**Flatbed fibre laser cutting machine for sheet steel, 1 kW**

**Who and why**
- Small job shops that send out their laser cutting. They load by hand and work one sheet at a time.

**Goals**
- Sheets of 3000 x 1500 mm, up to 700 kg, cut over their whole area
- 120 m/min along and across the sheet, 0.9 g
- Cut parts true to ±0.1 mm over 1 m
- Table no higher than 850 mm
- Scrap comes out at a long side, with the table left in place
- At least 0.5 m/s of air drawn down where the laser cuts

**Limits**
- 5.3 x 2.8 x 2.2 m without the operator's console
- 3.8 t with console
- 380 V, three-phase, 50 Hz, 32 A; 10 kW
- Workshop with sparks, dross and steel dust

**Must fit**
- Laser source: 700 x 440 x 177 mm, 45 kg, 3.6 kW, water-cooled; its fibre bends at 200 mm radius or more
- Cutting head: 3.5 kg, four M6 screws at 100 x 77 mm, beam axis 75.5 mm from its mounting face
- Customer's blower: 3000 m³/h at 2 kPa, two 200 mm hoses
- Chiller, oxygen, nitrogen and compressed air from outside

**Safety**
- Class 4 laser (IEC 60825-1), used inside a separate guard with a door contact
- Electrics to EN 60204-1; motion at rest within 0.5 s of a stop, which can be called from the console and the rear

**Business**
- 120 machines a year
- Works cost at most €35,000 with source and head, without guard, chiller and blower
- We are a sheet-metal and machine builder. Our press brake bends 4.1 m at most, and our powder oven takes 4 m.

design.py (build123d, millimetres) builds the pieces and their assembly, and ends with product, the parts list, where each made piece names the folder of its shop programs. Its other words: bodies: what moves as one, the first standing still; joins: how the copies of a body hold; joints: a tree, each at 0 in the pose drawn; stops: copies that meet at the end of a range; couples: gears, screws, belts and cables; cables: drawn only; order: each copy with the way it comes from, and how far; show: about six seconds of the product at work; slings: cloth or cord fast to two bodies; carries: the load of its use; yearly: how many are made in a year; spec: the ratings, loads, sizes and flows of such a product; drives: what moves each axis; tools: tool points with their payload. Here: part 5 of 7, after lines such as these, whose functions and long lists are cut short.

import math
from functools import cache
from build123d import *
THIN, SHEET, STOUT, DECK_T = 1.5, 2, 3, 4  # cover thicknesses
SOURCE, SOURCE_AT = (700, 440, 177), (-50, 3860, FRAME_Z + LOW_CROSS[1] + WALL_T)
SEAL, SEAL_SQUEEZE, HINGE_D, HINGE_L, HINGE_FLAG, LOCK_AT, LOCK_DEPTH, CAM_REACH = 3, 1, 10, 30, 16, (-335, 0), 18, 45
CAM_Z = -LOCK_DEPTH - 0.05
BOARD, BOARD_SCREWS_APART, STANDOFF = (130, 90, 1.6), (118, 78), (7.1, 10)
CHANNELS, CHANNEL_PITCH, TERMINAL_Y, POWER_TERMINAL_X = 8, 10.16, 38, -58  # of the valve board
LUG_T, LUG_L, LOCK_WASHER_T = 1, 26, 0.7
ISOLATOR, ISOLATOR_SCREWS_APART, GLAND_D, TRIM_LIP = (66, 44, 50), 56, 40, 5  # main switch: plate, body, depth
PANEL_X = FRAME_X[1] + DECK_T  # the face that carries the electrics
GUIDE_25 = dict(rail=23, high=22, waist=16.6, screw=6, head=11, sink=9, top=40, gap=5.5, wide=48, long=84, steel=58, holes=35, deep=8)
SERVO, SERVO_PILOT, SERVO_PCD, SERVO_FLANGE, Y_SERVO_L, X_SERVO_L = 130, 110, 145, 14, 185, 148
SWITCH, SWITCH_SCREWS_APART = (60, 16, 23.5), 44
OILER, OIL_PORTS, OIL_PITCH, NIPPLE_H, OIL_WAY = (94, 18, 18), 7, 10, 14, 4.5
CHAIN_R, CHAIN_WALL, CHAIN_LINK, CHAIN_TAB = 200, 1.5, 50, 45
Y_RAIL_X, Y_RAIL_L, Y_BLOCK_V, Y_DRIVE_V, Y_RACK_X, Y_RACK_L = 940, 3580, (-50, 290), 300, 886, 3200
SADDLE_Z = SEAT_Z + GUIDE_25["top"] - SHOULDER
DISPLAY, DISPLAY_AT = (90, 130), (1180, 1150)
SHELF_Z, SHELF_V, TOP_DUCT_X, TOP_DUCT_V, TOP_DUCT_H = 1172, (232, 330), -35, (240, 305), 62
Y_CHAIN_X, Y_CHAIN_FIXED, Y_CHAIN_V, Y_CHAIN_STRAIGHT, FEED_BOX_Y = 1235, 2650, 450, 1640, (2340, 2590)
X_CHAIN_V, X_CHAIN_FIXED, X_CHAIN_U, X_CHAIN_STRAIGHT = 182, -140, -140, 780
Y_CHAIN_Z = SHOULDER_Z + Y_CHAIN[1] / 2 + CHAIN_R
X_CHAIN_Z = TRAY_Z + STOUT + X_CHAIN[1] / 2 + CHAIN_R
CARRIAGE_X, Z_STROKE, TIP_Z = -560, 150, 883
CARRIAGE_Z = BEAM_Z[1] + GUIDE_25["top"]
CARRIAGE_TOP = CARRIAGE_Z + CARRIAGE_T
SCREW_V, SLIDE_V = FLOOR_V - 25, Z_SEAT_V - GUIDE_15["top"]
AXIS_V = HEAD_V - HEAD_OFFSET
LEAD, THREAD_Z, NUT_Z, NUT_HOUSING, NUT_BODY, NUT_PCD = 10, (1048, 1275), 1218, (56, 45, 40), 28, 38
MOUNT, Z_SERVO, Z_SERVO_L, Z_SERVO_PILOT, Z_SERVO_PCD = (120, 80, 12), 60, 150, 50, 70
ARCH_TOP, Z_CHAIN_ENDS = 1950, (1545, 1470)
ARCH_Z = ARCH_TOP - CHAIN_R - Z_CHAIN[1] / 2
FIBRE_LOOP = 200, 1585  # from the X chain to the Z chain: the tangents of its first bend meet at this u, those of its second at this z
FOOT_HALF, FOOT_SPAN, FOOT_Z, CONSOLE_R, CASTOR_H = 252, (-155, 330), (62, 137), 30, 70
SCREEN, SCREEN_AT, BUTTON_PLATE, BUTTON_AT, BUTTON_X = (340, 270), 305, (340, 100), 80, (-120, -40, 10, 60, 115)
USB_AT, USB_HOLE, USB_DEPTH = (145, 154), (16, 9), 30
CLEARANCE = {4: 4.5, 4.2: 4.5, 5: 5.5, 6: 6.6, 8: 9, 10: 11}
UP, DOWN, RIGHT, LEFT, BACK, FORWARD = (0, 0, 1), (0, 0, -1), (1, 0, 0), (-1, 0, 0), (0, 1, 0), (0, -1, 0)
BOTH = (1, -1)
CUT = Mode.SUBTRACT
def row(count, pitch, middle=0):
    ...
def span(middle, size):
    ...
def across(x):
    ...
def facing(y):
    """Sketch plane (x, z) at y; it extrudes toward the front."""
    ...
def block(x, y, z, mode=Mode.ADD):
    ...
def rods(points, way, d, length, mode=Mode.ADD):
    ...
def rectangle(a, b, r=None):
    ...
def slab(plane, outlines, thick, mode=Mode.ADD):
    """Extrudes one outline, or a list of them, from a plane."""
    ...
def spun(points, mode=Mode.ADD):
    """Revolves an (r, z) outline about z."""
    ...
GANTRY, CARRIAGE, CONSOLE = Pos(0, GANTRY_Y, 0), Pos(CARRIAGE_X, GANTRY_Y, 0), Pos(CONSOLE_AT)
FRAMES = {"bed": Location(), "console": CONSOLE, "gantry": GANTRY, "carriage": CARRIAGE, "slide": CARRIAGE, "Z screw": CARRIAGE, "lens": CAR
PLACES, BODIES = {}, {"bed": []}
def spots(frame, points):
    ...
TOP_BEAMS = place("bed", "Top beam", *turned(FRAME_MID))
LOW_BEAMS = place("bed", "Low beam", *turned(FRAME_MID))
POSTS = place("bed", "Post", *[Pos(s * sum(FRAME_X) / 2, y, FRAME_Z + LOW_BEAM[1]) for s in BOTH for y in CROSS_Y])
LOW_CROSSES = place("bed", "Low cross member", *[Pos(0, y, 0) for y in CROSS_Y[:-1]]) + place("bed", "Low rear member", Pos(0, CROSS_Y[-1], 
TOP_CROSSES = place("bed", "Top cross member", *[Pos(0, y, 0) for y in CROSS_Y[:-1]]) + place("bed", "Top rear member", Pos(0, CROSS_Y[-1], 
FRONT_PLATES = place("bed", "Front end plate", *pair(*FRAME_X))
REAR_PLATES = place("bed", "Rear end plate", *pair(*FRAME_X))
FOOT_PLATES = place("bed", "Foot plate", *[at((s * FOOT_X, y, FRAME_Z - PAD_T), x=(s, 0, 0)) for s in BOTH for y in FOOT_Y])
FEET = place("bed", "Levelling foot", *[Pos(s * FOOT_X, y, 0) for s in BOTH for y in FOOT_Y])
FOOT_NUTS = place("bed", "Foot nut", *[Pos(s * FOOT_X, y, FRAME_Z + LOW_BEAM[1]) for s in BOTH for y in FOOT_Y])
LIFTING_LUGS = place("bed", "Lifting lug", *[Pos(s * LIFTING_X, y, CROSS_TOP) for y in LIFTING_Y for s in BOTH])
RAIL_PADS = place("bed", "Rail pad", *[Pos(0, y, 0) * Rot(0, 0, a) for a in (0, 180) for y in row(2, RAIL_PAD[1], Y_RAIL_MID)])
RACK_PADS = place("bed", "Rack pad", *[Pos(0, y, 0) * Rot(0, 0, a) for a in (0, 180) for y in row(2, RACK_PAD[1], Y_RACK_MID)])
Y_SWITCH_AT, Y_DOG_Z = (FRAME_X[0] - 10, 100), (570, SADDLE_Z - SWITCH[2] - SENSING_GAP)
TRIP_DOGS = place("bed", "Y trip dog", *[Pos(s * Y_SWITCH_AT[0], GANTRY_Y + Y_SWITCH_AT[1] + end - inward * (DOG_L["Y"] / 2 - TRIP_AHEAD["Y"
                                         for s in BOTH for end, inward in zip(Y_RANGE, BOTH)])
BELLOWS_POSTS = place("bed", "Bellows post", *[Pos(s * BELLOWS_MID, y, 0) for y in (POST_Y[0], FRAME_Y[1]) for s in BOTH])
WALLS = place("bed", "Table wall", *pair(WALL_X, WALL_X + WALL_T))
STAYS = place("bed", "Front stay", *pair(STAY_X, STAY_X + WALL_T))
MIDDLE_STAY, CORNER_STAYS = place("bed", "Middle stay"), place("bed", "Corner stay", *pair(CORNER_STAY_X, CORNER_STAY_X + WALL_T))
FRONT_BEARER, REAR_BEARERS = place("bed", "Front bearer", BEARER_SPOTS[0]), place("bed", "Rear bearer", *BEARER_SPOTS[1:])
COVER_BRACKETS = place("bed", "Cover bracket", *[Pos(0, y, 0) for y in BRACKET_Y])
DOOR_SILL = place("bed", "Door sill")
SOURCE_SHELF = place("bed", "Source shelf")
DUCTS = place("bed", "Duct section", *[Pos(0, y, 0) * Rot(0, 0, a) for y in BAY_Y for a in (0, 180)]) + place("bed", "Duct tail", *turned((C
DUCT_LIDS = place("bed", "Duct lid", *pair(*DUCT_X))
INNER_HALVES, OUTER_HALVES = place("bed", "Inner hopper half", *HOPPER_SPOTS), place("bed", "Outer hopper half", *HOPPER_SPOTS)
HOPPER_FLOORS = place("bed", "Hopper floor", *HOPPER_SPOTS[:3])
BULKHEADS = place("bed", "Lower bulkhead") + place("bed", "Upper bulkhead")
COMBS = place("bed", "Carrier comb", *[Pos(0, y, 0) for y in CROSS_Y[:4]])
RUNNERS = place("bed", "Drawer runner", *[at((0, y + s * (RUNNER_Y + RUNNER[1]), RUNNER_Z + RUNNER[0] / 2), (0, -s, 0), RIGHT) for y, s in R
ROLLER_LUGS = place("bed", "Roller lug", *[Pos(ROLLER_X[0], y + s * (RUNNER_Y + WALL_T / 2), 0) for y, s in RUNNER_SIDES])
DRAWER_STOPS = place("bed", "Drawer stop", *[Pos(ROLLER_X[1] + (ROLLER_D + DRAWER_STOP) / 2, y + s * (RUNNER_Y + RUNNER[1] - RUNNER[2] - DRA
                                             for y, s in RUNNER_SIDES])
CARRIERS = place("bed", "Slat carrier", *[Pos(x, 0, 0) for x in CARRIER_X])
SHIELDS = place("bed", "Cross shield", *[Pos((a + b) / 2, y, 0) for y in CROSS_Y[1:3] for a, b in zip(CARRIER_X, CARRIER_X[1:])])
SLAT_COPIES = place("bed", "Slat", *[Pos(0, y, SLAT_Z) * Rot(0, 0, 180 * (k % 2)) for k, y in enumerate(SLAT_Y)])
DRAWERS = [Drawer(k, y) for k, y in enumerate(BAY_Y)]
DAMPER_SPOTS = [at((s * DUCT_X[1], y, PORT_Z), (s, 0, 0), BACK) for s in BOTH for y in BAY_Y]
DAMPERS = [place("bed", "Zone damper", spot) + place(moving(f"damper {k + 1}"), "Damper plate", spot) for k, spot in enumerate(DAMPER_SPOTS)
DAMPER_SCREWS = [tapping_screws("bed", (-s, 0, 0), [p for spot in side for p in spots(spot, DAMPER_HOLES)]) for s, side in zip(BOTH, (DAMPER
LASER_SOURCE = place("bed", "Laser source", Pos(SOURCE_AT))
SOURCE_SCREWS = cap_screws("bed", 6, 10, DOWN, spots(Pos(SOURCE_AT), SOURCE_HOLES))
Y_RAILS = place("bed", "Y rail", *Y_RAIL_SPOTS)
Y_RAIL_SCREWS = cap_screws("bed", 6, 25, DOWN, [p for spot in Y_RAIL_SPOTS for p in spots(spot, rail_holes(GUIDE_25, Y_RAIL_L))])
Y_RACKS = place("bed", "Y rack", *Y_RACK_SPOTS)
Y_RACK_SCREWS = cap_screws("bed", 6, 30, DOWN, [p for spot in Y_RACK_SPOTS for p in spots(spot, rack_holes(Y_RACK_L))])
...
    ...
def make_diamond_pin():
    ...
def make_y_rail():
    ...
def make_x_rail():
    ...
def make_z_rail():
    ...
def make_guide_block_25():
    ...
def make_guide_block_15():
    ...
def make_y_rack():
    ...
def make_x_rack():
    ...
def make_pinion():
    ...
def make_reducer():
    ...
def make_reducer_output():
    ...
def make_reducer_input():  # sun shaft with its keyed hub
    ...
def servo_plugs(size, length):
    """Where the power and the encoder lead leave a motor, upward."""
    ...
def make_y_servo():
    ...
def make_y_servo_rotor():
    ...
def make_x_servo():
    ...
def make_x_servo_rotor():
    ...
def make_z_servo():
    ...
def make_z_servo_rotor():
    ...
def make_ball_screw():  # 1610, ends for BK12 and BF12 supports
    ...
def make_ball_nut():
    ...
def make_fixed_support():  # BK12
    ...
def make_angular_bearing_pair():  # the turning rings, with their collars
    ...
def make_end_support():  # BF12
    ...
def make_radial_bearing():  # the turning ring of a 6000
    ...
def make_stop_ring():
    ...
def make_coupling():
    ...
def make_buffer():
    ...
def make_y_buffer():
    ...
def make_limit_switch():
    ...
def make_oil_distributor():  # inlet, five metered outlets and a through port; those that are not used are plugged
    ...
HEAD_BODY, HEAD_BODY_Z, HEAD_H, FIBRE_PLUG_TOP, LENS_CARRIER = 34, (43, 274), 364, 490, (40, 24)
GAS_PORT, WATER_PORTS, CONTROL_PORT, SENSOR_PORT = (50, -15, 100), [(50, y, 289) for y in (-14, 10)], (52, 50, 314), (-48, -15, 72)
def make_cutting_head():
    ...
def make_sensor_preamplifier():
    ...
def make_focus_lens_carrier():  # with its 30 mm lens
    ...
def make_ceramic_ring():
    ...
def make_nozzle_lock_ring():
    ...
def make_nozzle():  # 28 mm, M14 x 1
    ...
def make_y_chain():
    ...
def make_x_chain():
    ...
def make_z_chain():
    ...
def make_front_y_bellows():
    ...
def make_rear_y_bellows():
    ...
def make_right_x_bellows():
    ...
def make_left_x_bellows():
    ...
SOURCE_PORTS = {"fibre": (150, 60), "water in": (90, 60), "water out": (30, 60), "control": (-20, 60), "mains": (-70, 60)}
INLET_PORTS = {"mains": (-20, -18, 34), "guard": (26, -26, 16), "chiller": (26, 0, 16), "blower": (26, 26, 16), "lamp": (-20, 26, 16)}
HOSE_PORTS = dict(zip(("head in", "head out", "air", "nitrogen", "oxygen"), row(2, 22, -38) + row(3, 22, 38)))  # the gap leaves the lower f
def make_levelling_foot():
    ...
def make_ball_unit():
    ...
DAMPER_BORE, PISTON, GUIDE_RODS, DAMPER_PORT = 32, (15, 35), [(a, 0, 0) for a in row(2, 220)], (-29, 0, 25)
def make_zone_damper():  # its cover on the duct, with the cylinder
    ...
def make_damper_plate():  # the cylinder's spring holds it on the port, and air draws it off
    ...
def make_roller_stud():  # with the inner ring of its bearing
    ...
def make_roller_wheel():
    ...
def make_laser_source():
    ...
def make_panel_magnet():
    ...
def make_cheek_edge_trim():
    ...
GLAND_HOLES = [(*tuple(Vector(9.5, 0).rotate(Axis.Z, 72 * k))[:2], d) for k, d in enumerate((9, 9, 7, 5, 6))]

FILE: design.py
def make_hinge_socket_half():
    with BuildPart() as half:
        rods([(0, 0, 0)], BACK, HINGE_D, HINGE_L)
        block((-HINGE_FLAG, 0), (0, HINGE_L), (SEAL - HINGE_D / 2, 2))
        rods([(0, 0, 0)], BACK, 6.1, HINGE_L - 8, CUT)
    return half.part


def make_door_lock():
    with BuildPart() as case:
        spun([(6.05, -LOCK_DEPTH), (11, -LOCK_DEPTH), (11, 0), (14, 0), (14, 2), (12, 4), (8.05, 4), (8.05, -6), (6.05, -6)])
    return case.part


def make_door_lock_spindle():  # turned by an 8 mm square key
    with BuildPart() as spindle:
        spun([(0, CAM_Z), (6, CAM_Z), (6, -5.95), (8, -5.95), (8, -3), (0, -3)])
        block(span(0, 8), span(0, 8), (CAM_Z - STOUT + 0.2, 3))
        rods([(0, 0, CAM_Z - STOUT)], UP, 5, 14, CUT)
    return spindle.part


def make_door_lock_cam():
    grip = -THIN - SEAL - SHEET
    with BuildPart() as cam:
        rods([(0, 0, CAM_Z)], DOWN, 18, STOUT)
        slab(facing(8), [(0, CAM_Z), (-18, CAM_Z), (-28, grip), (-CAM_REACH, grip), (-CAM_REACH, grip - STOUT), (-29.5, grip - STOUT), (-19.5, CAM_Z - STOUT), (0, CAM_Z - STOUT)], 16)
        for s in BOTH:  # lead-ins, which draw the door onto its seal
            slab(across(-CAM_REACH), [(s * 3, grip), (s * 8, grip), (s * 8, grip - 1.5)], CAM_REACH - 24, CUT)
        block(span(0, 8.1), span(0, 8.1), (CAM_Z - STOUT, CAM_Z), CUT)
    return cam.part


def make_fan_filter():
    with BuildPart() as grille:
        slab(Plane.XY, rectangle(span(0, 122), span(0, 122), 6), FAN_FILTER_T)
        grid((0, 0, FAN_FILTER_T), (1, 7), (1, 13), (92, 9, 4), CUT)
        rods(FAN_HOLES, UP, CLEARANCE[4], FAN_FILTER_T, CUT)
    return grille.part


def make_door_pull():
    with BuildPart() as pull:
        slab(Plane.XY, rectangle(span(0, 36), span(0, 100), 4), 2.5)
        block(span(0, 25.8), span(0, 89.8), (-14, 0))
        slab(facing(20), [(-13.5, -THIN), (13.5, -THIN), (12.9, -6), (-12.9, -6)], 40)  # barbs
        block(span(0, 23), span(0, 86), (-12.5, 2.5), CUT)
    return pull.part


def make_height_display():
    wide, high = DISPLAY
    with BuildPart() as display:
        slab(Plane.XY, rectangle(span(0, wide), span(0, high), 4), 3)
        slab(Plane.XY, rectangle(span(0, wide), span(0, high - 24), 4), 9)
        block(span(0, wide - 14), (-12, 45), (8, 9), CUT)
        with Locations((0, -33, 9)):
            with GridLocations(19, 17, 4, 2):
                Box(14, 11, 2)
        rods(DISPLAY_HOLES, DOWN, CLEARANCE[4.2], 3, CUT)
    return display.part


def make_cabinet_fan():
    with BuildPart() as fan:
        slab(Plane.XY, rectangle(span(0, 120), span(0, 120), 6), 38)
        spun(rectangle((26, 57), (0, 38)), CUT)
        with Locations(*[Rot(0, 0, 360 * k / 5) * Pos(41, 0, 19) * Rot(40, 0, 0) for k in range(5)]):
            Box(34, 30, 1.5)
        rods(FAN_HOLES, UP, 4, 12, CUT)
    return fan.part


def make_service_inlet():
    with BuildPart() as inlet:
        slab(Plane.XY, rectangle(span(0, 128), span(0, 128), 6), STOUT)
        for x, y, d in INLET_PORTS.values():
            rods([(x, y, -20)], UP, d, 50)
            rods([(x, y, 30)], DOWN, d / 2, 20, CUT)
        rods(INLET_HOLES, DOWN, CLEARANCE[4.2], STOUT, CUT)
    return inlet.part


# ======== Bought: what the cabinet holds

def panel_unit(name, deep=None):
    """The case of a unit on the electrical panel or the gas panel, with a fixing ear above and below."""
    wide, high, full = {**ELECTRICS, **GAS_GEAR}[name][:3]
    block(span(0, wide), span(0, high), (0, deep or full))
    slab(Plane.XY, rectangle(span(0, min(wide, 36)), span(0, high + 4 * EAR), 4), SHEET)
    rods([(0, y, 0) for y in row(2, high + 2 * EAR)], UP, CLEARANCE[4], SHEET, CUT)
    return wide, high, full


def grid(centre, counts, pitches, size, mode=Mode.ADD):
    with Locations(centre):
        with GridLocations(*pitches, *counts):
            Box(*size, mode=mode)


def servo_drive(name):
    with BuildPart() as drive:
        wide, high, deep = panel_unit(name)
        with Locations(*[(wide / 2, 0, z) for z in row(9, 12, deep / 2 - 10)]):  # heat sink
            Box(wide / 3, high, 7, mode=CUT)
        grid((-wide / 4, -20, deep), (1, 3), (1, 40), (14, 32, 20))  # mains, resistor and motor plugs
        grid((wide / 8, -20, deep), (1, 2), (1, 56), (10, 40, 16))  # command and encoder sockets
        grid((wide / 8, -80, deep), (1, 1), (1, 1), (10, 8, 16))  # torque-off socket
        block(span(-wide / 10, wide / 2), (high / 2 - 30, high / 2 - 12), (deep - 1, deep), CUT)
    return drive.part


def make_y_servo_drive():
    return servo_drive("Y servo drive")


def make_x_servo_drive():
    return servo_drive("X servo drive")


def make_z_servo_drive():
    return servo_drive("Z servo drive")


def make_motion_board():
    with BuildPart() as board:
        wide, high, deep = panel_unit("Motion board", 16)
        grid((0, high / 2 - 14, 23), (4, 1), (50, 1), (40, 13, 18))  # axis sockets
        grid((0, 14 - high / 2, 22), (16, 1), (12.5, 1), (10, 14, 12))  # terminals
        grid((20, -12, 23), (6, 1), (24, 1), (16, 20, 14))  # relays
        block((-wide / 2 + 8, -wide / 2 + 22), span(0, 60), (16, deep))  # socket to the computer
    return board.part


def make_height_controller():
    with BuildPart() as unit:
        wide, high, deep = panel_unit("Height controller")
        block(span(0, wide - 20), (10, high / 2 - 12), (deep - 1, deep), CUT)
        grid((0, -30, deep), (4, 3), (20, 18), (14, 12, 2))
    return unit.part


def make_terminal_row():
    with BuildPart() as terminals:
        wide, high, deep = panel_unit("Terminal row", 10)
        grid((0, 0, (deep + 10) / 2), (22, 1), (8, 1), (7, high - 8, deep - 10))
    return terminals.part


def make_power_supply():
    with BuildPart() as supply:
        wide, high, deep = panel_unit("Power supply")
        grid((0, 12, deep), (1, 10), (1, 11), (wide - 14, 5, 4), CUT)
        grid((0, 14 - high / 2, deep), (5, 1), (9, 1), (7, 16, 16))
    return supply.part


def switchgear(name, poles, handle):
    with BuildPart() as unit:
        wide, high, deep = panel_unit(name, ELECTRICS[name][2] - 20)
        block(span(0, wide), span(0, high / 2), (deep - 20, deep))
        grid((0, 0, deep - 20), (poles, 2), (wide / poles, 0.75 * high), (7, 7, 10), CUT)  # terminals
        grid((0, 0, deep), (poles, 1), (wide / poles, 1), (wide / poles - 4, 10, handle))
    return unit.part


def make_safety_relay():
    return switchgear("Safety relay", 4, 2)


def make_contactor():
    return switchgear("Contactor", 4, 4)


def make_breaker_row():
    return switchgear("Breaker row", 10, 20)


def make_drive_breaker_row():
    return switchgear("Drive breaker row", 11, 20)


def make_mains_filter():
    with BuildPart() as unit:
        wide, high, deep = panel_unit("Mains filter")
        grid((0, 0, deep), (4, 2), (14, high - 24), (11, 18, 24))
    return unit.part


def make_oil_pump():
    with BuildPart() as pump:
        wide, high, deep = panel_unit("Oil pump", 8)
        slab(facing(20), rectangle(span(0, wide - 8), (8, deep - 6), 14), 20 + high / 2)  # tank
        slab(facing(high / 2), rectangle(span(0, wide), (8, deep), 8), high / 2 - 20)  # motor and timer
        rods([(-30, 58, deep)], UP, 40, 12)  # gauge
    return pump.part


def make_hose_inlet():
    with BuildPart() as inlet:
        wide, high, deep = panel_unit("Hose inlet")
        rods([(a, -high / 2, deep - 14) for a in HOSE_PORTS.values()], FORWARD, 16, 25)  # the shop's hoses come from below
        rods([(a, -high / 2 - 25, deep - 14) for a in HOSE_PORTS.values()], BACK, 8, 20, CUT)
    return inlet.part

def make_gas_filter_regulator():
    with BuildPart() as regulator:
        wide, high, deep = panel_unit("Gas filter regulator", 4)
        block(span(0, wide), (0, 45), (4, deep))
        rods([(0, 0, deep / 2)], FORWARD, 52, high / 2)  # bowl
        rods([(0, 45, deep / 2)], BACK, 40, high / 2 - 45)  # knob
        rods([(0, 22, deep)], UP, 40, 14)  # gauge
    return regulator.part


def make_air_valve_bank():
    with BuildPart() as valves:
        wide, high, deep = panel_unit("Air valve bank", 22)
        grid((0, 0, (deep + 22) / 2), (6, 1), (20, 1), (18, high - 6, deep - 22))
    return valves.part


def make_gas_valve_block():
    with BuildPart() as valves:
        wide, high, deep = panel_unit("Gas valve block", 30)
        grid((-25, 0, (deep + 30) / 2), (3, 1), (32, 1), (26, 40, deep - 30))  # solenoids
        block((wide / 2 - 48, wide / 2), span(0, 50), (30, deep + 20))  # proportional valve
    return valves.part


# ======== Bought: console

def make_castor():
    wheel, trail, axle = 50, 18, 25 - CASTOR_H
    with BuildPart() as castor:
        spun([(0, 15), (5, 15), (5, 0), (19, 0), (19, -12), (0, -12)])
        slab(facing(14), [(-16, -12), (18, -12), (trail + 9, axle - 7), (trail - 7, axle - 7)], 28)
        block((-30, 60), span(0, 22), (-CASTOR_H, -16), CUT)
        block((10, 52), span(0, 22), (-16, -13))  # brake pedal
        rods([(trail, -9, axle)], BACK, wheel, 18)
        rods([(trail, -16, axle)], BACK, 8, 32)
    return castor.part


def make_monitor():
    wide, high = SCREEN
    with BuildPart() as monitor:
        slab(Plane.XY, rectangle(span(0, wide), span(0, high), 5), 3)
        block(span(0, wide - 34), span(0, high - 34), (-40, 0))
        block(span(0, wide - 44), span(0, high - 44), (1.5, 3), CUT)
        rods(MONITOR_HOLES, DOWN, CLEARANCE[4], 3, CUT)
    return monitor.part


def make_usb_socket():  # USB type A
    wide, high = USB_HOLE
    with BuildPart() as socket:
        slab(Plane.XY, rectangle(span(0, wide + 4), span(0, high + 4), 2), 1.5)
        block(span(0, wide - 0.2), span(0, high - 0.2), (-USB_DEPTH, 0))
        slab(facing(2), [(-wide / 2 - 0.5, -SHEET), (wide / 2 + 0.5, -SHEET), (wide / 2 - 0.1, -7), (0.1 - wide / 2, -7)], 4)  # barbs
        block(span(0, 12.5), span(0, 5.1), (-8, 1.5), CUT)
    return socket.part


BUTTON_DEPTH = 45


def control(top):
    spun([(0, -BUTTON_DEPTH), (10, -BUTTON_DEPTH), (10, -16), (11, -16), (11, 0), (14.5, 0), *top])


def make_stop_button():
    with BuildPart() as button:
        control([(14.5, 9), (11, 9), (11, 20), (20, 20), (20, 29, 4), (0, 33)])
    return button.part


def make_push_button():
    with BuildPart() as button:
        control([(14.5, 9, 2), (11.5, 9), (11.5, 7), (11, 7), (11, 10, 1), (0, 10)])
    return button.part


def make_key_switch():
    with BuildPart() as switch:
        control([(14.5, 9, 2), (9, 9), (9, 14), (0, 14)])
        slab(across(-1), [(-4, 14), (4, 14), (11, 22), (11, 40, 6), (-11, 40, 6), (-11, 22)], 2)
    return switch.part


def make_keyboard():
    with BuildPart() as keyboard:
        slab(Plane.XY, rectangle(span(0, 290), span(0, 110), 6), 14)
        grid((0, 0, 16), (14, 5), (19.5, 19.5), (16, 16, 4))
    return keyboard.part


def make_mouse():
    with BuildPart() as mouse:
        slab(across(-29), [(-50, 0), (50, 0), (48, 18, 12), (-5, 36, 60), (-46, 24, 14)], 58)
        slab(Plane.XY, rectangle(span(0, 58), span(0, 100), 24), 40, Mode.INTERSECT)
    return mouse.part


def make_computer():
    with BuildPart() as computer:
        slab(across(-190), [(-95, 0), (95, 0), (95, 110, 6), (-20, 210, 6), (-95, 210, 6)], 380)
        slab(Plane.XY, rectangle(span(0, 424), span(0, 160), 5), SHEET)
        grid((0, 95, 55), (16, 1), (20, 1), (8, 4, 70), CUT)
        rods(COMPUTER_HOLES, DOWN, CLEARANCE[5], SHEET, CUT)
    return computer.part


# ======== Cables and hoses
# Supply rails
#   380 V 3~ 50 Hz, 32 A, in 6 mm2: gland plate (hard-wired) > lockable main switch > breakers > filter > contactor > terminal row > drive breakers; breaker > laser source (6 A)
#   Drive breakers, each with its own 1.5 mm2 cable: C10 > Y, Y and X drives (17, 17, 11 A peak); C6 > Z drive (220 V, 9 A peak)
#   220 V: breaker > both 24 V supplies; breaker > console (computer, which feeds the monitor)
#   24 V control, 6.5 A: first supply > terminal row > motion board, height controller with its display and preamplifier, safety relay, limit switches, focus servo, fan, oil pump
#   24 V load, 6.5 A: second supply > safety relay > valve board (two gas valves, six damper valves, 0.1 A each), the Z drive's brake output (0.3 A) and the warning lamp's socket
# Each servo has a power cable (4 x 2.5 mm2; Z 4 x 0.75 with a brake pair) and an encoder cable to its own drive. The motion board commands X and Y, the height controller Z.
# Earth: gland plate > terminal row > frame with cabinet, beam and console, each on a screw of its own; motors and source by their cables.
# The limit switches, the head's focus servo, the console's push buttons, the chiller's flow alarm and the blower's start contact go to the motion board.
# The nozzle's sensor goes by a short lead to the preamplifier on the slide, and that to the height controller.
# Both stop buttons (console and rear panel) and the guard's door contact, with two channels each, and the key switch go to the safety relay. The stop is of category 1:
#   at once it opens the laser's interlock, shuts the gas and calls the drives' quick stop, which takes 0.23 s from 2 m/s into their braking resistors;
#   after 0.5 s it takes the drives' torque and drops the contactor and the Z brake. If the mains fail, the drives' dynamic brakes short the motors.

CABLES = []
POWER, SIGNAL, CORD, FIBRE, WATER, GAS, EARTH = "#e8731a plastic", "#3f8f4a plastic", "black rubber", "#e9c91c plastic", "#2f6fc4 plastic", "#d8d8d8 plastic", "#9bb52a plastic"


def on(body, *points, frame=None):
    """Corners of a route in a body's coordinates; a fourth number is the radius of that bend."""
    return [(body, Vector(p[:3]) + FRAMES[frame or body].position, p[3] if len(p) > 3 else None) for p in points]


def lay(d, finish, route):
    """A cable along straight runs, bent at 3.2 diameters where no radius is given."""
    through = [(route[0][0], route[0][1], route[1][1] - route[0][1])]
    for (_, before, _), (body, corner, radius), (_, after, _) in zip(route, route[1:], route[2:]):
        come, go, r = (corner - before).normalized(), (after - corner).normalized(), radius or 3.2 * d
        half = math.radians(come.get_angle(go)) / 2
        if half < 0.001:
            through.append((body, corner, go))
            continue
        crown = [(body, corner + (go - come).normalized() * r * (1 / math.cos(half) - 1), come + go)] if r > 60 else []
        through += [(body, corner - come * r * math.tan(half), come), *crown, (body, corner + go * r * math.tan(half), go)]
    through.append((route[-1][0], route[-1][1], route[-1][1] - route[-2][1]))
    through = [now for now, following in zip(through, through[1:]) if (now[1] - following[1]).length > 2] + through[-1:]
    CABLES.append({"d": d, "finish": finish, "through": [[body, [round(c, 1) for c in p], [round(c, 3) for c in way.normalized()]] for body, p, way in through]})


def crossings(spot):
    """Where cables pass the plane of a spot, in its coordinates: point, heading and diameter."""
    plane = Plane(spot)
    for cable in CABLES:
        points = [(plane.to_local_coords(Vector(p)), plane.to_local_coords(plane.origin + Vector(way))) for _, p, way in cable["through"]]
        for (p, way), (q, next_way) in zip(points, points[1:]):
            if (p.Z < 0) != (q.Z < 0):
                share = p.Z / (p.Z - q.Z)
                yield p + (q - p) * share, (way + (next_way - way) * share).normalized(), cable["d"]


def terminal(name, y=0, z=0, copy=0, proud=0):
    """A place on the front of a unit on the electrical panel."""
    _, _, deep, places = ELECTRICS[name]
    return PANEL_X + deep + (proud or 8 * name.endswith("drive")), places[copy] + y, PANEL_Z + z


def wire(d, finish, start, end, x, z):
    """Between two fronts on the panel, by a run at x and z."""
    lay(d, finish, on("bed", start, (x, *start[1:]), (x, start[1], z), (x, end[1], z), (x, *end[1:]), end))


def inlet(port):
    return tuple((INLET_SPOT * Pos(*INLET_PORTS[port][:2], -20)).position)


def source(port):
    return SOURCE_AT[0] + SOURCE[0] / 2 + 30, SOURCE_AT[1] + SOURCE_PORTS[port][0], SOURCE_AT[2] + SOURCE_PORTS[port][1]


def from_inlet(port, x, z):
    start = inlet(port)
    return [start, (start[0], start[1] - 60, start[2]), (x, start[1] - 260, z)]


def up_the_y_chain(start, lane, layer, rise=2430, radius=None):
    """From the cabinet into the Y chain and through it, to the gantry. layer: outward from the chain's middle."""
    x, r = Y_CHAIN_X + lane, CHAIN_R + layer
    feed = [(x, rise, start[-1][2], radius), (x, rise, Y_CHAIN_Z - r, radius)]
    return (on("bed", *start, *feed, (x, Y_CHAIN_FIXED, Y_CHAIN_Z - r), (x, Y_BEND + r, Y_CHAIN_Z - r, r), (x, Y_BEND + r, Y_CHAIN_Z + r, r))
            + on("gantry", (x, Y_CHAIN_V, Y_CHAIN_Z + r)))


def from_panel(point, lane, layer):
    x, z = Y_CHAIN_X + lane, 500 - layer
    return up_the_y_chain([point, (x, *point[1:]), (x, point[1], z)], lane, layer, 2430 - layer)


def gas_port(name, a, b=0, proud=0):
    return tuple((GAS_SPOTS[name] * Pos(a, b, GAS_GEAR[name][2] + proud)).position)


def from_gas_box(port, k, y):
    """Through the grommet, at one of six places, and forward to y in the void behind the red strip."""
    x, _, z = Vector(HOSE_HOLE) + Vector(13, 0, 0).rotate(Axis.Y, 60 * k)
    return [port, (port[0], 4530 + 14 * k, port[2]), (x, 4530 + 14 * k, z), (x, y, z)]


def over_the_ceiling(start, lane, layer, z):
    """From the void across the cabinet's ceiling, at z, and up into the Y chain."""
    return up_the_y_chain([*start, (1140, start[-1][1], z)], lane, layer, start[-1][1])


def from_pump(k, layer):
    x, y, z = terminal("Oil pump", 15 + 15 * k, 40)
    return over_the_ceiling([(x, y, z), (x + 36, y, z), (x + 36, y, 575), (1098 - 5 * k, y + 80, 575), (1098 - 5 * k, 2358 + 5 * k, 575)], 50, layer, 585)


def onward(route, v, *points):
    """Turns in from the end cap at v."""
    end = route[-1][1]
    return route + on("gantry", (end.X, v, end.Z), *[(x, v if y is None else y, end.Z if z is None else z) for x, y, z in points])


def over_the_shelf(route, v, x, *points):
    return onward(route, v, (1040, None, None), (1040, None, SHELF_Z + 8), (x, None, SHELF_Z + 8), *points)


def through_the_x_chain(route, lane, layer, turn=None):
    v, r, end = X_CHAIN_V + lane, CHAIN_R + layer, route[-1][1]
    low, high = X_CHAIN_Z - r, X_CHAIN_Z + r
    return (route + on("gantry", (end.X, v, end.Z, turn), (925, v, end.Z, turn), (680, v, low, turn), (X_CHAIN_FIXED, v, low), (X_BEND - r, v, low, r), (X_BEND - r, v, high, r))
            + on("carriage", (X_CHAIN_U, v, high)))


def rising(route, u, *points, turn=None):
    """Leaves the X chain and turns up inside the Z housing at u."""
    end = route[-1][1] - CARRIAGE.position
    return route + on("carriage", (u, end.Y, end.Z, turn), *[(u if a is None else a, end.Y if v is None else v, z, *r) for a, v, z, *r in points])


def arch(lane, layer, turn=None, foot=1500):
    r, middle = CHAIN_R + layer, AXIS_V + CHAIN_R
    return (lane, middle + r, foot, turn), (lane, middle + r, ARCH_Z + r, r), (lane, middle - r, ARCH_Z + r, r)


def by_the_head(*points):
    return on("slide", *[(u, AXIS_V + y, TIP_Z + z) for u, y, z in points])


def to_the_head(route, lane, layer, *points, turn=None):
    route = rising(route, FIBRE_LOOP[0], *arch(lane, layer, turn, FIBRE_LOOP[1]), turn=turn) if turn else rising(route, 2 * lane - layer, (None, None, 1370), *arch(lane, layer))
    return route + on("slide", (lane, AXIS_V - layer, Z_CHAIN_ENDS[1] - 10)) + by_the_head(*points)


def nipple(spot, k):
    return tuple((spot * Pos(k * OIL_PITCH, 0, OILER[2] + NIPPLE_H)).position)


def plugs(frame, size, length):
    return [tuple(p) for p in spots(frame, servo_plugs(size, length))]


def down_to(plug, z):
    return (*plug[:2], z), plug


INNER, OUTER = -11, 11
RIGHT_PLUGS, LEFT_PLUGS = (plugs(drive.motor, SERVO, Y_SERVO_L) for drive in Y_DRIVES)
X_PLUGS, Z_PLUGS = plugs(X_DRIVE.motor, SERVO, X_SERVO_L), plugs(ON_SCREW(Z_MOTOR_Z), Z_SERVO, Z_SERVO_L)
for k, (d, finish, y, z) in enumerate(((11, POWER, -20, -60), (7, SIGNAL, 10, -48))):  # power and encoder cable of each motor
    right, left, x_plug, z_plug = RIGHT_PLUGS[k], LEFT_PLUGS[k], X_PLUGS[k], Z_PLUGS[k]
    lay(d, finish, onward(from_panel(terminal("Y servo drive", y, z), 24 + 12 * k, OUTER), right[1], (right[0], None, None), right))
    lay(d, finish, over_the_shelf(from_panel(terminal("Y servo drive", y, z, 1), 24 + 12 * k, INNER), 293 - 12 * k, left[0], (left[0], left[1], 1040), left))
    lay(d, finish, rising(through_the_x_chain(from_panel(terminal("X servo drive", y, z), 12 * k, OUTER), 28 - 11 * k, OUTER), 72 + 12 * k,
                          (None, None, 1470 + 12 * k), *down_to(x_plug, 1470 + 12 * k)))
    lay(8 - k, finish, rising(through_the_x_chain(from_panel(terminal("Z servo drive", y * 0.6, z), 12 * k, INNER), 28 - 11 * k, INNER), 88 + 9 * k,
                              (None, None, 1420), (None, -60 - 20 * k, 1530), (z_plug[0], -100 - 20 * k, 1530), *down_to(z_plug, 1530)))

BOARD_IO = lambda k: (PANEL_X + 28, terminal("Motion board")[1] - 94 + 12.5 * k, PANEL_Z - 51)
TO_SWITCH = lambda s: ((s * 1020, None, 815), (s * 1020, 160, 815), (s * Y_SWITCH_AT[0], 160, 770), (s * Y_SWITCH_AT[0], Y_SWITCH_AT[1], 770), (s * Y_SWITCH_AT[0], Y_SWITCH_AT[1], SADDLE_Z))
TO_OILER = lambda s: ((s * 1005, None, 820), (s * OILER_AT[0], OILER_AT[1], 790), nipple(OILER_SPOTS[s < 0], 0))
lay(5, CORD, onward(from_panel(BOARD_IO(0), 45, OUTER), 250, (1020, None, None), *TO_SWITCH(1)))
lay(5, CORD, over_the_shelf(from_panel(BOARD_IO(1), 45, INNER), 268, -1020, *TO_SWITCH(-1)))
lay(4, GAS, onward(from_pump(2, 5), 240, (1005, None, None), *TO_OILER(1)))
lay(4, GAS, over_the_shelf(from_pump(1, -5), 258, -1005, *TO_OILER(-1)))
lay(5, CORD, onward(from_panel(terminal("Height controller", 30, -65), -48, INNER), 100, *[tuple(p) for p in spots(DISPLAY_SPOT, [(0, 0, -80), (0, 0, 0)])]))
lay(5, CORD, rising(through_the_x_chain(from_panel(BOARD_IO(2), -9, INNER), -30, INNER), 4, (None, 118, 1190), (None, 118, DECK_MID_Z), (X_SWITCH_U - SWITCH[0] / 2, 118, DECK_MID_Z)))
for side, spot in zip(BOTH, OILER_SPOTS):  # from each saddle's distributor down to its two guide blocks and its rack
    for way, block_v, way_v in zip((-1, 1), Y_BLOCK_V, OIL_WAY_V):
        outlet, rail_x = nipple(spot, way), side * Y_RAIL_X
        lay(4, GAS, on("gantry", outlet, (*outlet[:2], 755), (rail_x, way_v, 755), (rail_x, way_v, SADDLE_Z - 7), (rail_x, block_v - way * GUIDE_25["long"] / 2, SADDLE_Z - 7)))
    lay(4, GAS, on("gantry", nipple(spot, 2), (*nipple(spot, 2)[:2], 770), *down_to((side * Y_RACK_X, OILER_AT[1], SADDLE_Z - 2), 770)))
X_OIL_IN, X_OIL_ON, X_OIL_Z = nipple(X_OILER_SPOT, 0), nipple(X_OILER_SPOT, 3), CARRIAGE_TOP + 45
lay(4, GAS, rising(through_the_x_chain(from_pump(0, -15), -22, 0), 76, (None, None, 1410), (None, X_OIL_IN[1], 1410), *down_to(X_OIL_IN, 1410)))
for k, (u, v) in zip((-3, -2, 1, -1, 2), X_OIL_WAYS):  # the carriage's four blocks and the X rack
    outlet, past = nipple(X_OILER_SPOT, k), math.copysign(58, u)
    round_the_reducer = [(past, -62, X_OIL_Z), (past, v, X_OIL_Z)] if v > 0 else []
    lay(4, GAS, on("carriage", outlet, (*outlet[:2], 1385), (outlet[0], -100, 1385), (outlet[0], -100, X_OIL_Z), *round_the_reducer, *down_to((u, v, CARRIAGE_Z - 1.5), X_OIL_Z)))
lay(4, GAS, on("carriage", X_OIL_ON, (*X_OIL_ON[:2], 1395), (84, X_OIL_ON[1], 1395), (84, AXIS_V + 2 * CHAIN_R, 1440), *arch(33, 0))
    + on("slide", (33, AXIS_V, 1430), (Z_OIL_U, -312, 1330), (Z_OIL_U, -312, Z_OIL_Z), nipple(Z_OILER_SPOT, 0)))
for k, (u, z), v, over in zip((-3, 3, 1, 2), Z_OIL_WAYS, (-288, -288, -296, -292), (0, 0, 1240, 0)):  # the slide's four blocks
    outlet = nipple(Z_OILER_SPOT, k)
    across_the_head = [(Z_OIL_U, v, over or z - 28), (u, v, over or z - 28)] if u < 0 else []
    lay(4, GAS, on("slide", outlet, (Z_OIL_U, v, outlet[2]), *across_the_head, (u, v, z), (u, SLIDE_V + 1.5, z)))
NUT_OIL, LEFT_WAY = nipple(Z_OILER_SPOT, -1), -Z_OIL_U - 3
lay(4, GAS, on("slide", NUT_OIL, (Z_OIL_U, -303, NUT_OIL[2]), (Z_OIL_U, -303, 1228), (LEFT_WAY, -303, 1228), (LEFT_WAY, -303, Z_OIL_Z), (LEFT_WAY, SLIDE_V + 7, Z_OIL_Z),
               (-52, SLIDE_V + 9, Z_OIL_Z), (-52, SCREW_V - 9.5, NUT_Z - 5), (-22, SCREW_V - 9.5, NUT_Z - 5)))
Z_SWITCH_TOP = Z_SWITCH_SPOTS[1].position + Vector(0, -8, SWITCH[0] / 2)
lay(5, CORD, rising(through_the_x_chain(from_panel(BOARD_IO(3), -9, OUTER), -30, OUTER), 96, (None, None, 1390), (None, Z_SWITCH_TOP.Y, 1390), (None, Z_SWITCH_TOP.Y, 1338),
                    *down_to(tuple(Z_SWITCH_TOP), 1338)))
lay(4, CORD, on("carriage", tuple(Z_SWITCH_TOP - Vector(0, 0, SWITCH[0])), tuple(Z_SWITCH_SPOTS[0].position + Vector(0, -8, SWITCH[0] / 2))))

# The fibre bends at a radius of 200 or more all the way from the source to the head.
FIBRE_OUT = source("fibre")
lay(8, FIBRE, to_the_head(through_the_x_chain(up_the_y_chain([FIBRE_OUT, (Y_CHAIN_X - 18, *FIBRE_OUT[1:], CHAIN_R), (Y_CHAIN_X - 18, 3200, 205, 600)], -18, OUTER, 2370, CHAIN_R), 6, OUTER, CHAIN_R),
                          0, 0, (0, 0, FIBRE_PLUG_TOP), turn=CHAIN_R))
lay(8, GAS, to_the_head(through_the_x_chain(over_the_ceiling(from_gas_box(gas_port("Gas valve block", 50, proud=20), 0, 2389), -18, INNER, 578), 6, INNER), 0, 12,
                        (0, -12, 530), (76, -26, 440), (76, -26, 190), (*GAS_PORT[:2], 140), GAS_PORT))
for k, (port, head_port, layer, arch_layer, rise) in enumerate(zip(("head in", "head out"), WATER_PORTS, (OUTER, INNER), (-2, INNER), (2377, 2365))):
    hose = over_the_ceiling(from_gas_box(gas_port("Hose inlet", HOSE_PORTS[port]), 1 + k, rise), -28, layer, 567 - layer)
    lay(8, WATER, to_the_head(through_the_x_chain(hose, -4, layer), 27, arch_layer, (27, -arch_layer, 520), *down_to(head_port, 440)))
lay(7, CORD, to_the_head(through_the_x_chain(from_panel(BOARD_IO(4), -38, INNER), -14, INNER), 14, -4, (14, 4, 520), (52, 12, 490), *down_to(CONTROL_PORT, 400)))
PREAMP_OUT, PREAMP_IN = (tuple(p - AT_TIP.position) for p in spots(PREAMP_SPOT, [(s, -PREAMP[1] / 2 - 8, PREAMP[2] / 2) for s in row(2, 20)]))
lay(5, CORD, to_the_head(through_the_x_chain(from_panel(terminal("Height controller", -30, -65), -38, OUTER), -14, OUTER), -14, 0,
                         (-14, 0, 520), *down_to((PREAMP_IN[0], 22, PREAMP_IN[2]), 440), PREAMP_IN))
lay(4, CORD, by_the_head(PREAMP_OUT, (PREAMP_OUT[0], SENSOR_PORT[1], PREAMP_OUT[2]), *down_to(SENSOR_PORT, PREAMP_OUT[2])))

# In the cabinet
BREAKER = lambda pole, z: (terminal("Breaker row")[0] - 20, terminal("Breaker row")[1] + 18 * pole - 81, PANEL_Z + 34 * z)
DRIVE_BREAKER = lambda pole, z: (terminal("Drive breaker row")[0] - 20, terminal("Drive breaker row")[1] + 18 * pole - 90, PANEL_Z + 34 * z)
TERMINAL = lambda k, z: terminal("Terminal row", 8 * k - 84, 18 * z)
RELAY = lambda k, z: (terminal("Safety relay")[0] - 20, terminal("Safety relay")[1] + 11 * k - 17, PANEL_Z + 37 * z)
CONTACTOR = lambda k, z: (terminal("Contactor")[0] - 20, terminal("Contactor")[1] + 14 * k - 21, PANEL_Z + 34 * z)
ON_BOARD = lambda x, y: tuple((BOARD_SPOT * Pos(x, y, BOARD[2])).position)
MAINS_IN, (LINE_SIDE, LOAD_SIDE) = inlet("mains"), [tuple(p) for p in spots(ISOLATOR_SPOT, [(x, 0, -ISOLATOR[2]) for x in row(2, 22)])]
lay(20, CORD, on("bed", MAINS_IN, (MAINS_IN[0], 4265, MAINS_IN[2]), (LINE_SIDE[0], 4265, LINE_SIDE[2]), LINE_SIDE))
lay(20, CORD, on("bed", LOAD_SIDE, (LOAD_SIDE[0], 4150, LOAD_SIDE[2]), (1180, *BREAKER(8, -1)[1:]), BREAKER(8, -1)))
wire(14, CORD, BREAKER(8, 1), terminal("Mains filter", 0, 83), 1150, 510)
wire(14, CORD, terminal("Mains filter", 0, -83), CONTACTOR(1, -1), 1165, 160)
wire(14, CORD, CONTACTOR(1, 1), TERMINAL(20, 1), 1165, 470)
wire(14, CORD, TERMINAL(16, 1), DRIVE_BREAKER(10, 1), 1275, 465)
for k, (name, copy) in enumerate((("Y servo drive", 0), ("Y servo drive", 1), ("X servo drive", 0), ("Z servo drive", 0))):
    wide, command = ELECTRICS[name][0], terminal("Motion board", 50 * k - 75, 51) if k < 3 else terminal("Height controller", -40, 68)
    wire(10, CORD, DRIVE_BREAKER(3 * k + 1, -1), terminal(name, -wide / 4, 20, copy), 1296, 230 - 12 * k)
    wire(8, SIGNAL, command, terminal(name, wide / 8, 8, copy), 1308, 440 + 12 * k)
    wire(6, CORD, RELAY(k, -1), terminal(name, wide / 8, -80, copy), 1296, 150 + 8 * k)  # quick stop, torque off, and the brake's 24 V
for k in (0, 1):
    wire(7, CORD, BREAKER(k, 1), terminal("Power supply", 14, -66, k), 1180 + 10 * k, 200)
wire(6, CORD, terminal("Power supply", -14, -66), TERMINAL(10, -1), 1140, 210)
wire(6, CORD, terminal("Power supply", -14, -66, 1), RELAY(0, 1), 1150, 420)
wire(4, CORD, RELAY(3, 1), CONTACTOR(3, 1), 1130, 410)
for k, end in enumerate((BOARD_IO(15), terminal("Height controller", 0, -65), RELAY(1, -1))):
    wire(5, CORD, TERMINAL(k, -1), end, 1160, 200 - 8 * k)
wire(5, CORD, TERMINAL(3, 1), terminal("Oil pump", 0, 30), 1215, 440)
wire(5, SIGNAL, BOARD_IO(14), terminal("Height controller", -15, -65), 1090, 220)
wire(5, CORD, RELAY(1, 1), ON_BOARD(POWER_TERMINAL_X, 0), 1284, 140)
wire(7, SIGNAL, BOARD_IO(8), ON_BOARD(0, -TERMINAL_Y), 1272, 190)
wire(7, CORD, ON_BOARD(CHANNEL_PITCH, TERMINAL_Y), terminal("Air valve bank", 0, 25), 1190, 440)
for k, (d, finish, port, end) in enumerate(((5, CORD, gas_port("Gas valve block", -25, 10), ON_BOARD(-3 * CHANNEL_PITCH, TERMINAL_Y)),  # the gas valves' coils, and 0 to 10 V for the pressure
                                            (4, SIGNAL, gas_port("Gas valve block", 62, -15, 20), BOARD_IO(6)))):
    x, y = 1228 + 14 * k, 2470 + 8 * k
    lay(d, finish, on("bed", *from_gas_box(port, 4 + k, y), (1140, y, 570), (x, y, 570), (x, y, 470), (x, end[1], 470), (x, *end[1:]), end))
for k, (port, end) in enumerate((("guard", RELAY(3, -1)), ("lamp", RELAY(2, 1)), ("chiller", BOARD_IO(10)), ("blower", BOARD_IO(11)))):
    lay(6, CORD, on("bed", *from_inlet(port, 1308, 114 + 8 * k), (1308, end[1], 114 + 8 * k), (1308, *end[1:]), end))
REAR_STOP_LEAD, STOP_WAY = tuple((REAR_STOP_SPOT * Pos(0, 0, -BUTTON_DEPTH)).position), (3960, 283)
lay(6, CORD, on("bed", RELAY(3, -1), (1180, *RELAY(3, -1)[1:]), (1180, RELAY(3, -1)[1], 190), (1180, STOP_WAY[0], 190), (1180, *STOP_WAY), (480, *STOP_WAY),
                (480, 4230, STOP_WAY[1]), (480, 4230, REAR_STOP_LEAD[2]), (REAR_STOP_LEAD[0], 4230, REAR_STOP_LEAD[2]), REAR_STOP_LEAD))
BED_LUG, BEAM_LUG, CONSOLE_LUG = (tuple(spots(spot, [(LUG_L, 0, LOCK_WASHER_T + 3.5)])[0]) for spot in (EARTH_SPOT, BEAM_EARTH_SPOT, CONSOLE_EARTH_SPOT))
MAINS_EARTH = Vector(MAINS_IN) + Vector(0, 0, -13)
lay(5, EARTH, onward(from_panel(TERMINAL(21, 1), -48, OUTER), 140, (1040, None, None), (1040, None, 960), (*BEAM_LUG[:2], 960), BEAM_LUG))
lay(5, EARTH, on("bed", tuple(MAINS_EARTH), (MAINS_EARTH.X, 4200, MAINS_EARTH.Z), (1100, 4050, 135), (1100, TERMINAL(21, -1)[1], 135), (1100, *TERMINAL(21, -1)[1:]), TERMINAL(21, -1)))
lay(5, EARTH, on("bed", TERMINAL(19, -1), (1090, *TERMINAL(19, -1)[1:]), (1090, TERMINAL(19, -1)[1], 240), *down_to(BED_LUG, 240)))
FAN_LEAD = tuple((FAN_SPOT * Pos(-56, 45, 38)).position)
lay(4, CORD, on("bed", TERMINAL(4, 1), (1120, *TERMINAL(4, 1)[1:]), (1120, TERMINAL(4, 1)[1], 490), (1120, 4200, 490), (FAN_LEAD[0], 4280, FAN_LEAD[2]), FAN_LEAD))
for d, finish, start, port, x in ((14, CORD, BREAKER(4, -1), "mains", 1130), (8, SIGNAL, BOARD_IO(12), "control", 1205), (4, CORD, RELAY(2, -1), "control", 1195)):
    end = source(port)
    way_in = [(x, end[1] + 60, end[2]), (900, end[1] + 60, end[2], 50), (500, *end[1:], 50), end]
    lay(d, finish, on("bed", start, (x, *start[1:]), (x, start[1], 170), (x, end[1] + 60, 170), *way_in))
for fitting, port in zip(spots(WATER_SPOT, [(a, 0, -20) for a in WATER_FITTINGS]), ("water out", "water in")):
    end = source(port)
    lay(12, WATER, on("bed", tuple(fitting), (fitting.X, end[1], fitting.Z), (450, *end[1:]), end))
for start, end, y in ((gas_port("Hose inlet", HOSE_PORTS["oxygen"]), gas_port("Gas filter regulator", 27, 22), 4520), (gas_port("Hose inlet", HOSE_PORTS["nitrogen"]), gas_port("Gas valve block", -57), 4505),
                      (gas_port("Gas filter regulator", -27, 22), gas_port("Gas valve block", 7), 4515)):
    lay(8, GAS, on("bed", start, (start[0], y, start[2]), (end[0], y, end[2]), end))
AIR_IN = terminal("Air valve bank", -50, -25)
lay(8, GAS, on("bed", *from_gas_box(gas_port("Hose inlet", HOSE_PORTS["air"]), 3, AIR_IN[1]), (1130, AIR_IN[1], 600), (1130, *AIR_IN[1:]), AIR_IN))
for k, spot in enumerate(DAMPER_SPOTS):
    valve, (x, y, z) = terminal("Air valve bank", 20 * k - 50, -5), tuple((spot * Pos(DAMPER_PORT)).position)
    hole, lane = (AIR_HOLE[1] + 12 * (k % 3 - 1), AIR_HOLE[2] + 12 * (k // 3) - 6), math.copysign(765 + 10 * (k % 3), x)
    under_the_table = [(760, hole[0], 270), (-720, hole[0], 270), (lane, hole[0], 270), (lane, hole[0] + 70, 320)] if x < 0 else [(lane, *hole)]
    lay(6, WATER, on("bed", valve, (1110, *valve[1:]), (1110, *hole), (850, *hole), *under_the_table, (lane, y - 130, 320), (x, y - 60, z), (x, y, z)))

# The console's mains, data, stop, earth and button cables leave through one gland and lie on the floor.
IN_CONSOLE = lambda *points: on("bed", *points, frame="console")
BEHIND = lambda k, a=0: tuple((BUTTON_SPOTS[k] * Pos(a, 0, -BUTTON_DEPTH)).position)
for k, ((a, b, d), start) in enumerate(zip(GLAND_HOLES, (BREAKER(3, 1), terminal("Motion board", -95, 0), RELAY(2, 1), TERMINAL(17, -1), BOARD_IO(9)))):
    x, y, z, u = CONSOLE_HOLE[0] + a, CONSOLE_HOLE[1] + b, 120 + 12 * k, 30 * (k - 1)
    route = on("bed", start, (x - 40, *start[1:]), (x - 40, start[1], z), (x, y + 150, z), (x, y, z), (x, y, d / 2), (x + 150, y - 120 + 15 * k, d / 2))
    if k < 2:
        lay(d, CORD, route + IN_CONSOLE((u - 60, 490 + 15 * k, d / 2), (u, 400, d / 2), (u, 360, 160), (u, COMPUTER_AT[1] + 95, 160)))
    elif k == 3:
        lay(d, EARTH, route + IN_CONSOLE((CONSOLE_LUG[0] - 60, 535, d / 2), (CONSOLE_LUG[0], 400, d / 2), (CONSOLE_LUG[0], 360, CONSOLE_LUG[2]), CONSOLE_LUG))
    else:
        end, u, high = BEHIND(0 if k == 2 else 1, -4), -246 + 5 * k, 220 - 10 * k
        lay(d, CORD, route + IN_CONSOLE((u, 520, d / 2), (u, 370, d / 2), (u, 350, high), (u, 110, high), (5 * k - 50, 110, high), (5 * k - 50, 50, high), (5 * k - 50, 50, 1050), (*end[:2], 1120), end))
SCREEN_BACK = ON_DESK(0, SCREEN_AT - 100, -40).position
lay(7, CORD, IN_CONSOLE((20, COMPUTER_AT[1] - 95, 190), (20, 50, 190), (20, 50, 1100), tuple(ON_DESK(20, SCREEN_AT - 100, -90).position), tuple(SCREEN_BACK + Vector(20, 0, 0))))
for spot, u in zip(USB_SPOTS, (35, 45)):
    lay(4, CORD, IN_CONSOLE((u, COMPUTER_AT[1] - 95, 190), (u, 60, 190), (u, 60, 1060), *[tuple(p) for p in spots(spot, [(0, 0, -110), (0, 0, -USB_DEPTH)])]))
for first, second, deep in ((0, 4, 85), (1, 2, 65), (2, 3, 65)):  # the key switch shares the stop button's cable, and the push buttons one of their own
    lay(4, CORD, IN_CONSOLE(BEHIND(first, 4), *[tuple((BUTTON_SPOTS[k] * Pos(a, 0, -deep)).position) for k, a in ((first, 4), (second, -4))], BEHIND(second, -4)))

# ======== Assembly

def placed(name, piece):
    return [spot * piece for spot in PLACES[name]]


if __name__ == "__main__":
    assembly = Compound(children=[
        *placed("Top beam", make_top_beam()),  # Top beam
        *placed("Low beam", make_low_beam()),  # Low beam
        *placed("Post", make_post()),  # Post
        *placed("Low cross member", make_low_cross_member()),  # Low cross member
        *placed("Low rear member", make_low_rear_member()),  # Low rear member
        *placed("Top cross member", make_top_cross_member()),  # Top cross member
        *placed("Top rear member", make_top_rear_member()),  # Top rear member
        *placed("Front end plate", make_front_end_plate()),  # Front end plate
        *placed("Rear end plate", make_rear_end_plate()),  # Rear end plate
        *placed("Foot plate", make_foot_plate()),  # Foot plate
        *placed("Levelling foot", make_levelling_foot()),  # Levelling foot
        *placed("Foot nut", make_foot_nut()),  # Foot nut
        *placed("Lifting lug", make_lifting_lug()),  # Lifting lug
        *placed("Rail pad", make_rail_pad()),  # Rail pad
        *placed("Rack pad", make_rack_pad()),  # Rack pad
        *placed("Y trip dog", make_y_trip_dog()),  # Y trip dog
        *placed("Bellows post", make_bellows_post()),  # Bellows post
        *placed("Table wall", make_table_wall()),  # Table wall
        *placed("Front stay", make_front_stay()),  # Front stay
        *placed("Middle stay", make_middle_stay()),  # Middle stay
        *placed("Corner stay", make_corner_stay()),  # Corner stay
        *placed("Front bearer", make_front_bearer()),  # Front bearer
        *placed("Rear bearer", make_rear_bearer()),  # Rear bearer
        *placed("Cover bracket", make_cover_bracket()),  # Cover bracket
        *placed("Door sill", make_door_sill()),  # Door sill
        *placed("Source shelf", make_source_shelf()),  # Source shelf
        *placed("Duct section", make_duct_section()),  # Duct section
        *placed("Duct tail", make_duct_tail()),  # Duct tail
        *placed("Duct lid", make_duct_lid()),  # Duct lid
        *placed("Inner hopper half", make_inner_hopper_half()),  # Inner hopper half
        *placed("Outer hopper half", make_outer_hopper_half()),  # Outer hopper half
        *placed("Hopper floor", make_hopper_floor()),  # Hopper floor
        *placed("Lower bulkhead", make_lower_bulkhead()),  # Lower bulkhead
        *placed("Upper bulkhead", make_upper_bulkhead()),  # Upper bulkhead
        *placed("Carrier comb", make_carrier_comb()),  # Carrier comb
        *placed("Drawer runner", make_drawer_runner()),  # Drawer runner
        *placed("Roller lug", make_roller_lug()),  # Roller lug
        *placed("Drawer stop", make_drawer_stop()),  # Drawer stop
        *placed("Slat carrier", make_slat_carrier()),  # Slat carrier
        *placed("Cross shield", make_cross_shield()),  # Cross shield
        *placed("Slat", make_slat()),  # Slat
        *placed("Scrap drawer", make_scrap_drawer()),  # Scrap drawer
        *placed("Drawer partition", make_drawer_partition()),  # Drawer partition
        *placed("Roller stud", make_roller_stud()),  # Roller stud
        *placed("Roller wheel", make_roller_wheel()),  # Roller wheel
        *placed("Nut M8", make_nut_m8()),  # Nut M8
        *placed("Zone damper", make_zone_damper()),  # Zone damper
        *placed("Damper plate", make_damper_plate()),  # Damper plate
        *placed("Laser source", make_laser_source()),  # Laser source
        *placed("Y rail", make_y_rail()),  # Y rail
        *placed("Y rack", make_y_rack()),  # Y rack
        *placed("Y buffer block", make_y_buffer_block()),  # Y buffer block
        *placed("Y buffer", make_y_buffer()),  # Y buffer
        *placed("Y striker", make_y_striker()),  # Y striker
        *placed("Guide block 25", make_guide_block_25()),  # Guide block 25
        *placed("Right saddle", make_right_saddle()),  # Right saddle
        *placed("Left saddle", make_left_saddle()),  # Left saddle
        *placed("Riser", make_riser()),  # Riser
        *placed("Riser cap", make_riser_cap()),  # Riser cap
        *placed("Riser cover", make_riser_cover()),  # Riser cover
        *placed("Adapter plate", make_adapter_plate()),  # Adapter plate
        *placed("Washer M10", make_washer_m10()),  # Washer M10
        *placed("Dowel", make_dowel()),  # Dowel
        *placed("Diamond pin", make_diamond_pin()),  # Diamond pin
        *placed("Limit switch", make_limit_switch()),  # Limit switch
        *placed("Oil distributor", make_oil_distributor()),  # Oil distributor
        *placed("Reducer plate", make_reducer_plate()),  # Reducer plate
        *placed("Reducer", make_reducer()),  # Reducer
        *placed("Reducer output", make_reducer_output()),  # Reducer output
        *placed("Reducer input", make_reducer_input()),  # Reducer input
        *placed("Pinion", make_pinion()),  # Pinion
        *placed("Pinion washer", make_pinion_washer()),  # Pinion washer
        *placed("Washer M8", make_washer_m8()),  # Washer M8
        *placed("Y servo", make_y_servo()),  # Y servo
        *placed("Y servo rotor", make_y_servo_rotor()),  # Y servo rotor
        *placed("Jack block", make_jack_block()),  # Jack block
        *placed("Thin nut M6", make_thin_nut_m6()),  # Thin nut M6
        *placed("Beam", make_beam()),  # Beam
        *placed("X rail", make_x_rail()),  # X rail
        *placed("X rack", make_x_rack()),  # X rack
        *placed("Buffer block", make_buffer_block()),  # Buffer block
        *placed("Buffer", make_buffer()),  # Buffer
        *placed("X striker", make_x_striker()),  # X striker
        *placed("Carriage", make_carriage()),  # Carriage
        *placed("X servo", make_x_servo()),  # X servo
        *placed("X servo rotor", make_x_servo_rotor()),  # X servo rotor
        *placed("X trip dog", make_x_trip_dog()),  # X trip dog
        *placed("Lock washer", make_lock_washer()),  # Lock washer
        *placed("Earth lug", make_earth_lug()),  # Earth lug
        *placed("Beam cover", make_beam_cover()),  # Beam cover
        *placed("X chain tray", make_x_chain_tray()),  # X chain tray
        *placed("Z base", make_z_base()),  # Z base
        *placed("Z rail", make_z_rail()),  # Z rail
        *placed("Guide block 15", make_guide_block_15()),  # Guide block 15
        *placed("Ball screw", make_ball_screw()),  # Ball screw
        *placed("Ball nut", make_ball_nut()),  # Ball nut
        *placed("Fixed support", make_fixed_support()),  # Fixed support
        *placed("Angular bearing pair", make_angular_bearing_pair()),  # Angular bearing pair
        *placed("End support", make_end_support()),  # End support
        *placed("Radial bearing", make_radial_bearing()),  # Radial bearing
        *placed("Lock nut", make_lock_nut()),  # Lock nut
        *placed("Stop ring", make_stop_ring()),  # Stop ring
        *placed("Coupling", make_coupling()),  # Coupling
        *placed("Z motor mount", make_z_motor_mount()),  # Z motor mount
        *placed("Z servo", make_z_servo()),  # Z servo
        *placed("Z servo rotor", make_z_servo_rotor()),  # Z servo rotor
        *placed("Nut housing", make_nut_housing()),  # Nut housing
        *placed("Z slide", make_z_slide()),  # Z slide
        *placed("Head plate", make_head_plate()),  # Head plate
        *placed("Chain mast", make_chain_mast()),  # Chain mast
        *placed("Cutting head", make_cutting_head()),  # Cutting head
        *placed("Focus lens carrier", make_focus_lens_carrier()),  # Focus lens carrier
        *placed("Ceramic ring", make_ceramic_ring()),  # Ceramic ring
        *placed("Nozzle lock ring", make_nozzle_lock_ring()),  # Nozzle lock ring
        *placed("Nozzle", make_nozzle()),  # Nozzle
        *placed("Sensor preamplifier", make_sensor_preamplifier()),  # Sensor preamplifier
        *placed("Right Z side", make_right_z_side()),  # Right Z side
        *placed("Left Z side", make_left_z_side()),  # Left Z side
        *placed("Z vent", make_z_vent()),  # Z vent

        *placed("Z top", make_z_top()),  # Z top
        *placed("Z front", make_z_front()),  # Z front
        *placed("Z back", make_z_back()),  # Z back
        *placed("Z chain anchor", make_z_chain_anchor()),  # Z chain anchor
        *placed("Z tie", make_z_tie()),  # Z tie
        *placed("Panel magnet", make_panel_magnet()),  # Panel magnet
        *placed("Hood core", make_hood_core()),  # Hood core
        *placed("Inner hood band", make_inner_hood_band()),  # Inner hood band
        *placed("Outer hood band", make_outer_hood_band()),  # Outer hood band
        *placed("Right inner cheek", make_right_inner_cheek()),  # Right inner cheek
        *placed("Left inner cheek", make_left_inner_cheek()),  # Left inner cheek
        *placed("Outer cheek", make_outer_cheek()),  # Outer cheek
        *placed("Hood lug", make_hood_lug()),  # Hood lug
        *placed("Cheek edge trim", make_cheek_edge_trim()),  # Cheek edge trim
        *placed("Motor hatch", make_motor_hatch()),  # Motor hatch
        *placed("Right motor cover", make_right_motor_cover()),  # Right motor cover
        *placed("Left motor cover", make_left_motor_cover()),  # Left motor cover
        *placed("Motor cover lid", make_motor_cover_lid()),  # Motor cover lid
        *placed("Right end cap", make_right_end_cap()),  # Right end cap
        *placed("Left end cap", make_left_end_cap()),  # Left end cap
        *placed("Height display", make_height_display()),  # Height display
        *placed("Rear shelf", make_rear_shelf()),  # Rear shelf
        *placed("Top duct", make_top_duct()),  # Top duct
        *placed("Y chain", make_y_chain()),  # Y chain
        *placed("X chain", make_x_chain()),  # X chain
        *placed("Z chain", make_z_chain()),  # Z chain
        *placed("Clinch nut M5", make_clinch_nut_m5()),  # Clinch nut M5
        *placed("Self-locking nut M5", make_self_locking_nut_m5()),  # Self-locking nut M5
        *placed("Y chain arm", make_y_chain_arm()),  # Y chain arm
        *placed("X chain arm", make_x_chain_arm()),  # X chain arm
        *placed("Y bellows frame", make_y_bellows_frame()),  # Y bellows frame
        *placed("Bellows peg", make_bellows_peg()),  # Bellows peg
        *placed("Front Y bellows", make_front_y_bellows()),  # Front Y bellows
        *placed("Rear Y bellows", make_rear_y_bellows()),  # Rear Y bellows
        *placed("Right X bellows", make_right_x_bellows()),  # Right X bellows
        *placed("Left X bellows", make_left_x_bellows()),  # Left X bellows
        *placed("X bellows frame", make_x_bellows_frame()),  # X bellows frame
        *placed("X bellows angle", make_x_bellows_angle()),  # X bellows angle
        *placed("Right strip", make_right_strip()),  # Right strip
        *placed("Left strip", make_left_strip()),  # Left strip
        *placed("Strip web", make_strip_web()),  # Strip web
        *placed("Strip end", make_strip_end()),  # Strip end
        *placed("Ball unit", make_ball_unit()),  # Ball unit
        *placed("Front deck", make_front_deck()),  # Front deck
        *placed("Rear deck", make_rear_deck()),  # Rear deck
        *placed("Front panel", make_front_panel()),  # Front panel
        *placed("Front sill", make_front_sill()),  # Front sill
        *placed("Rear panel", make_rear_panel()),  # Rear panel
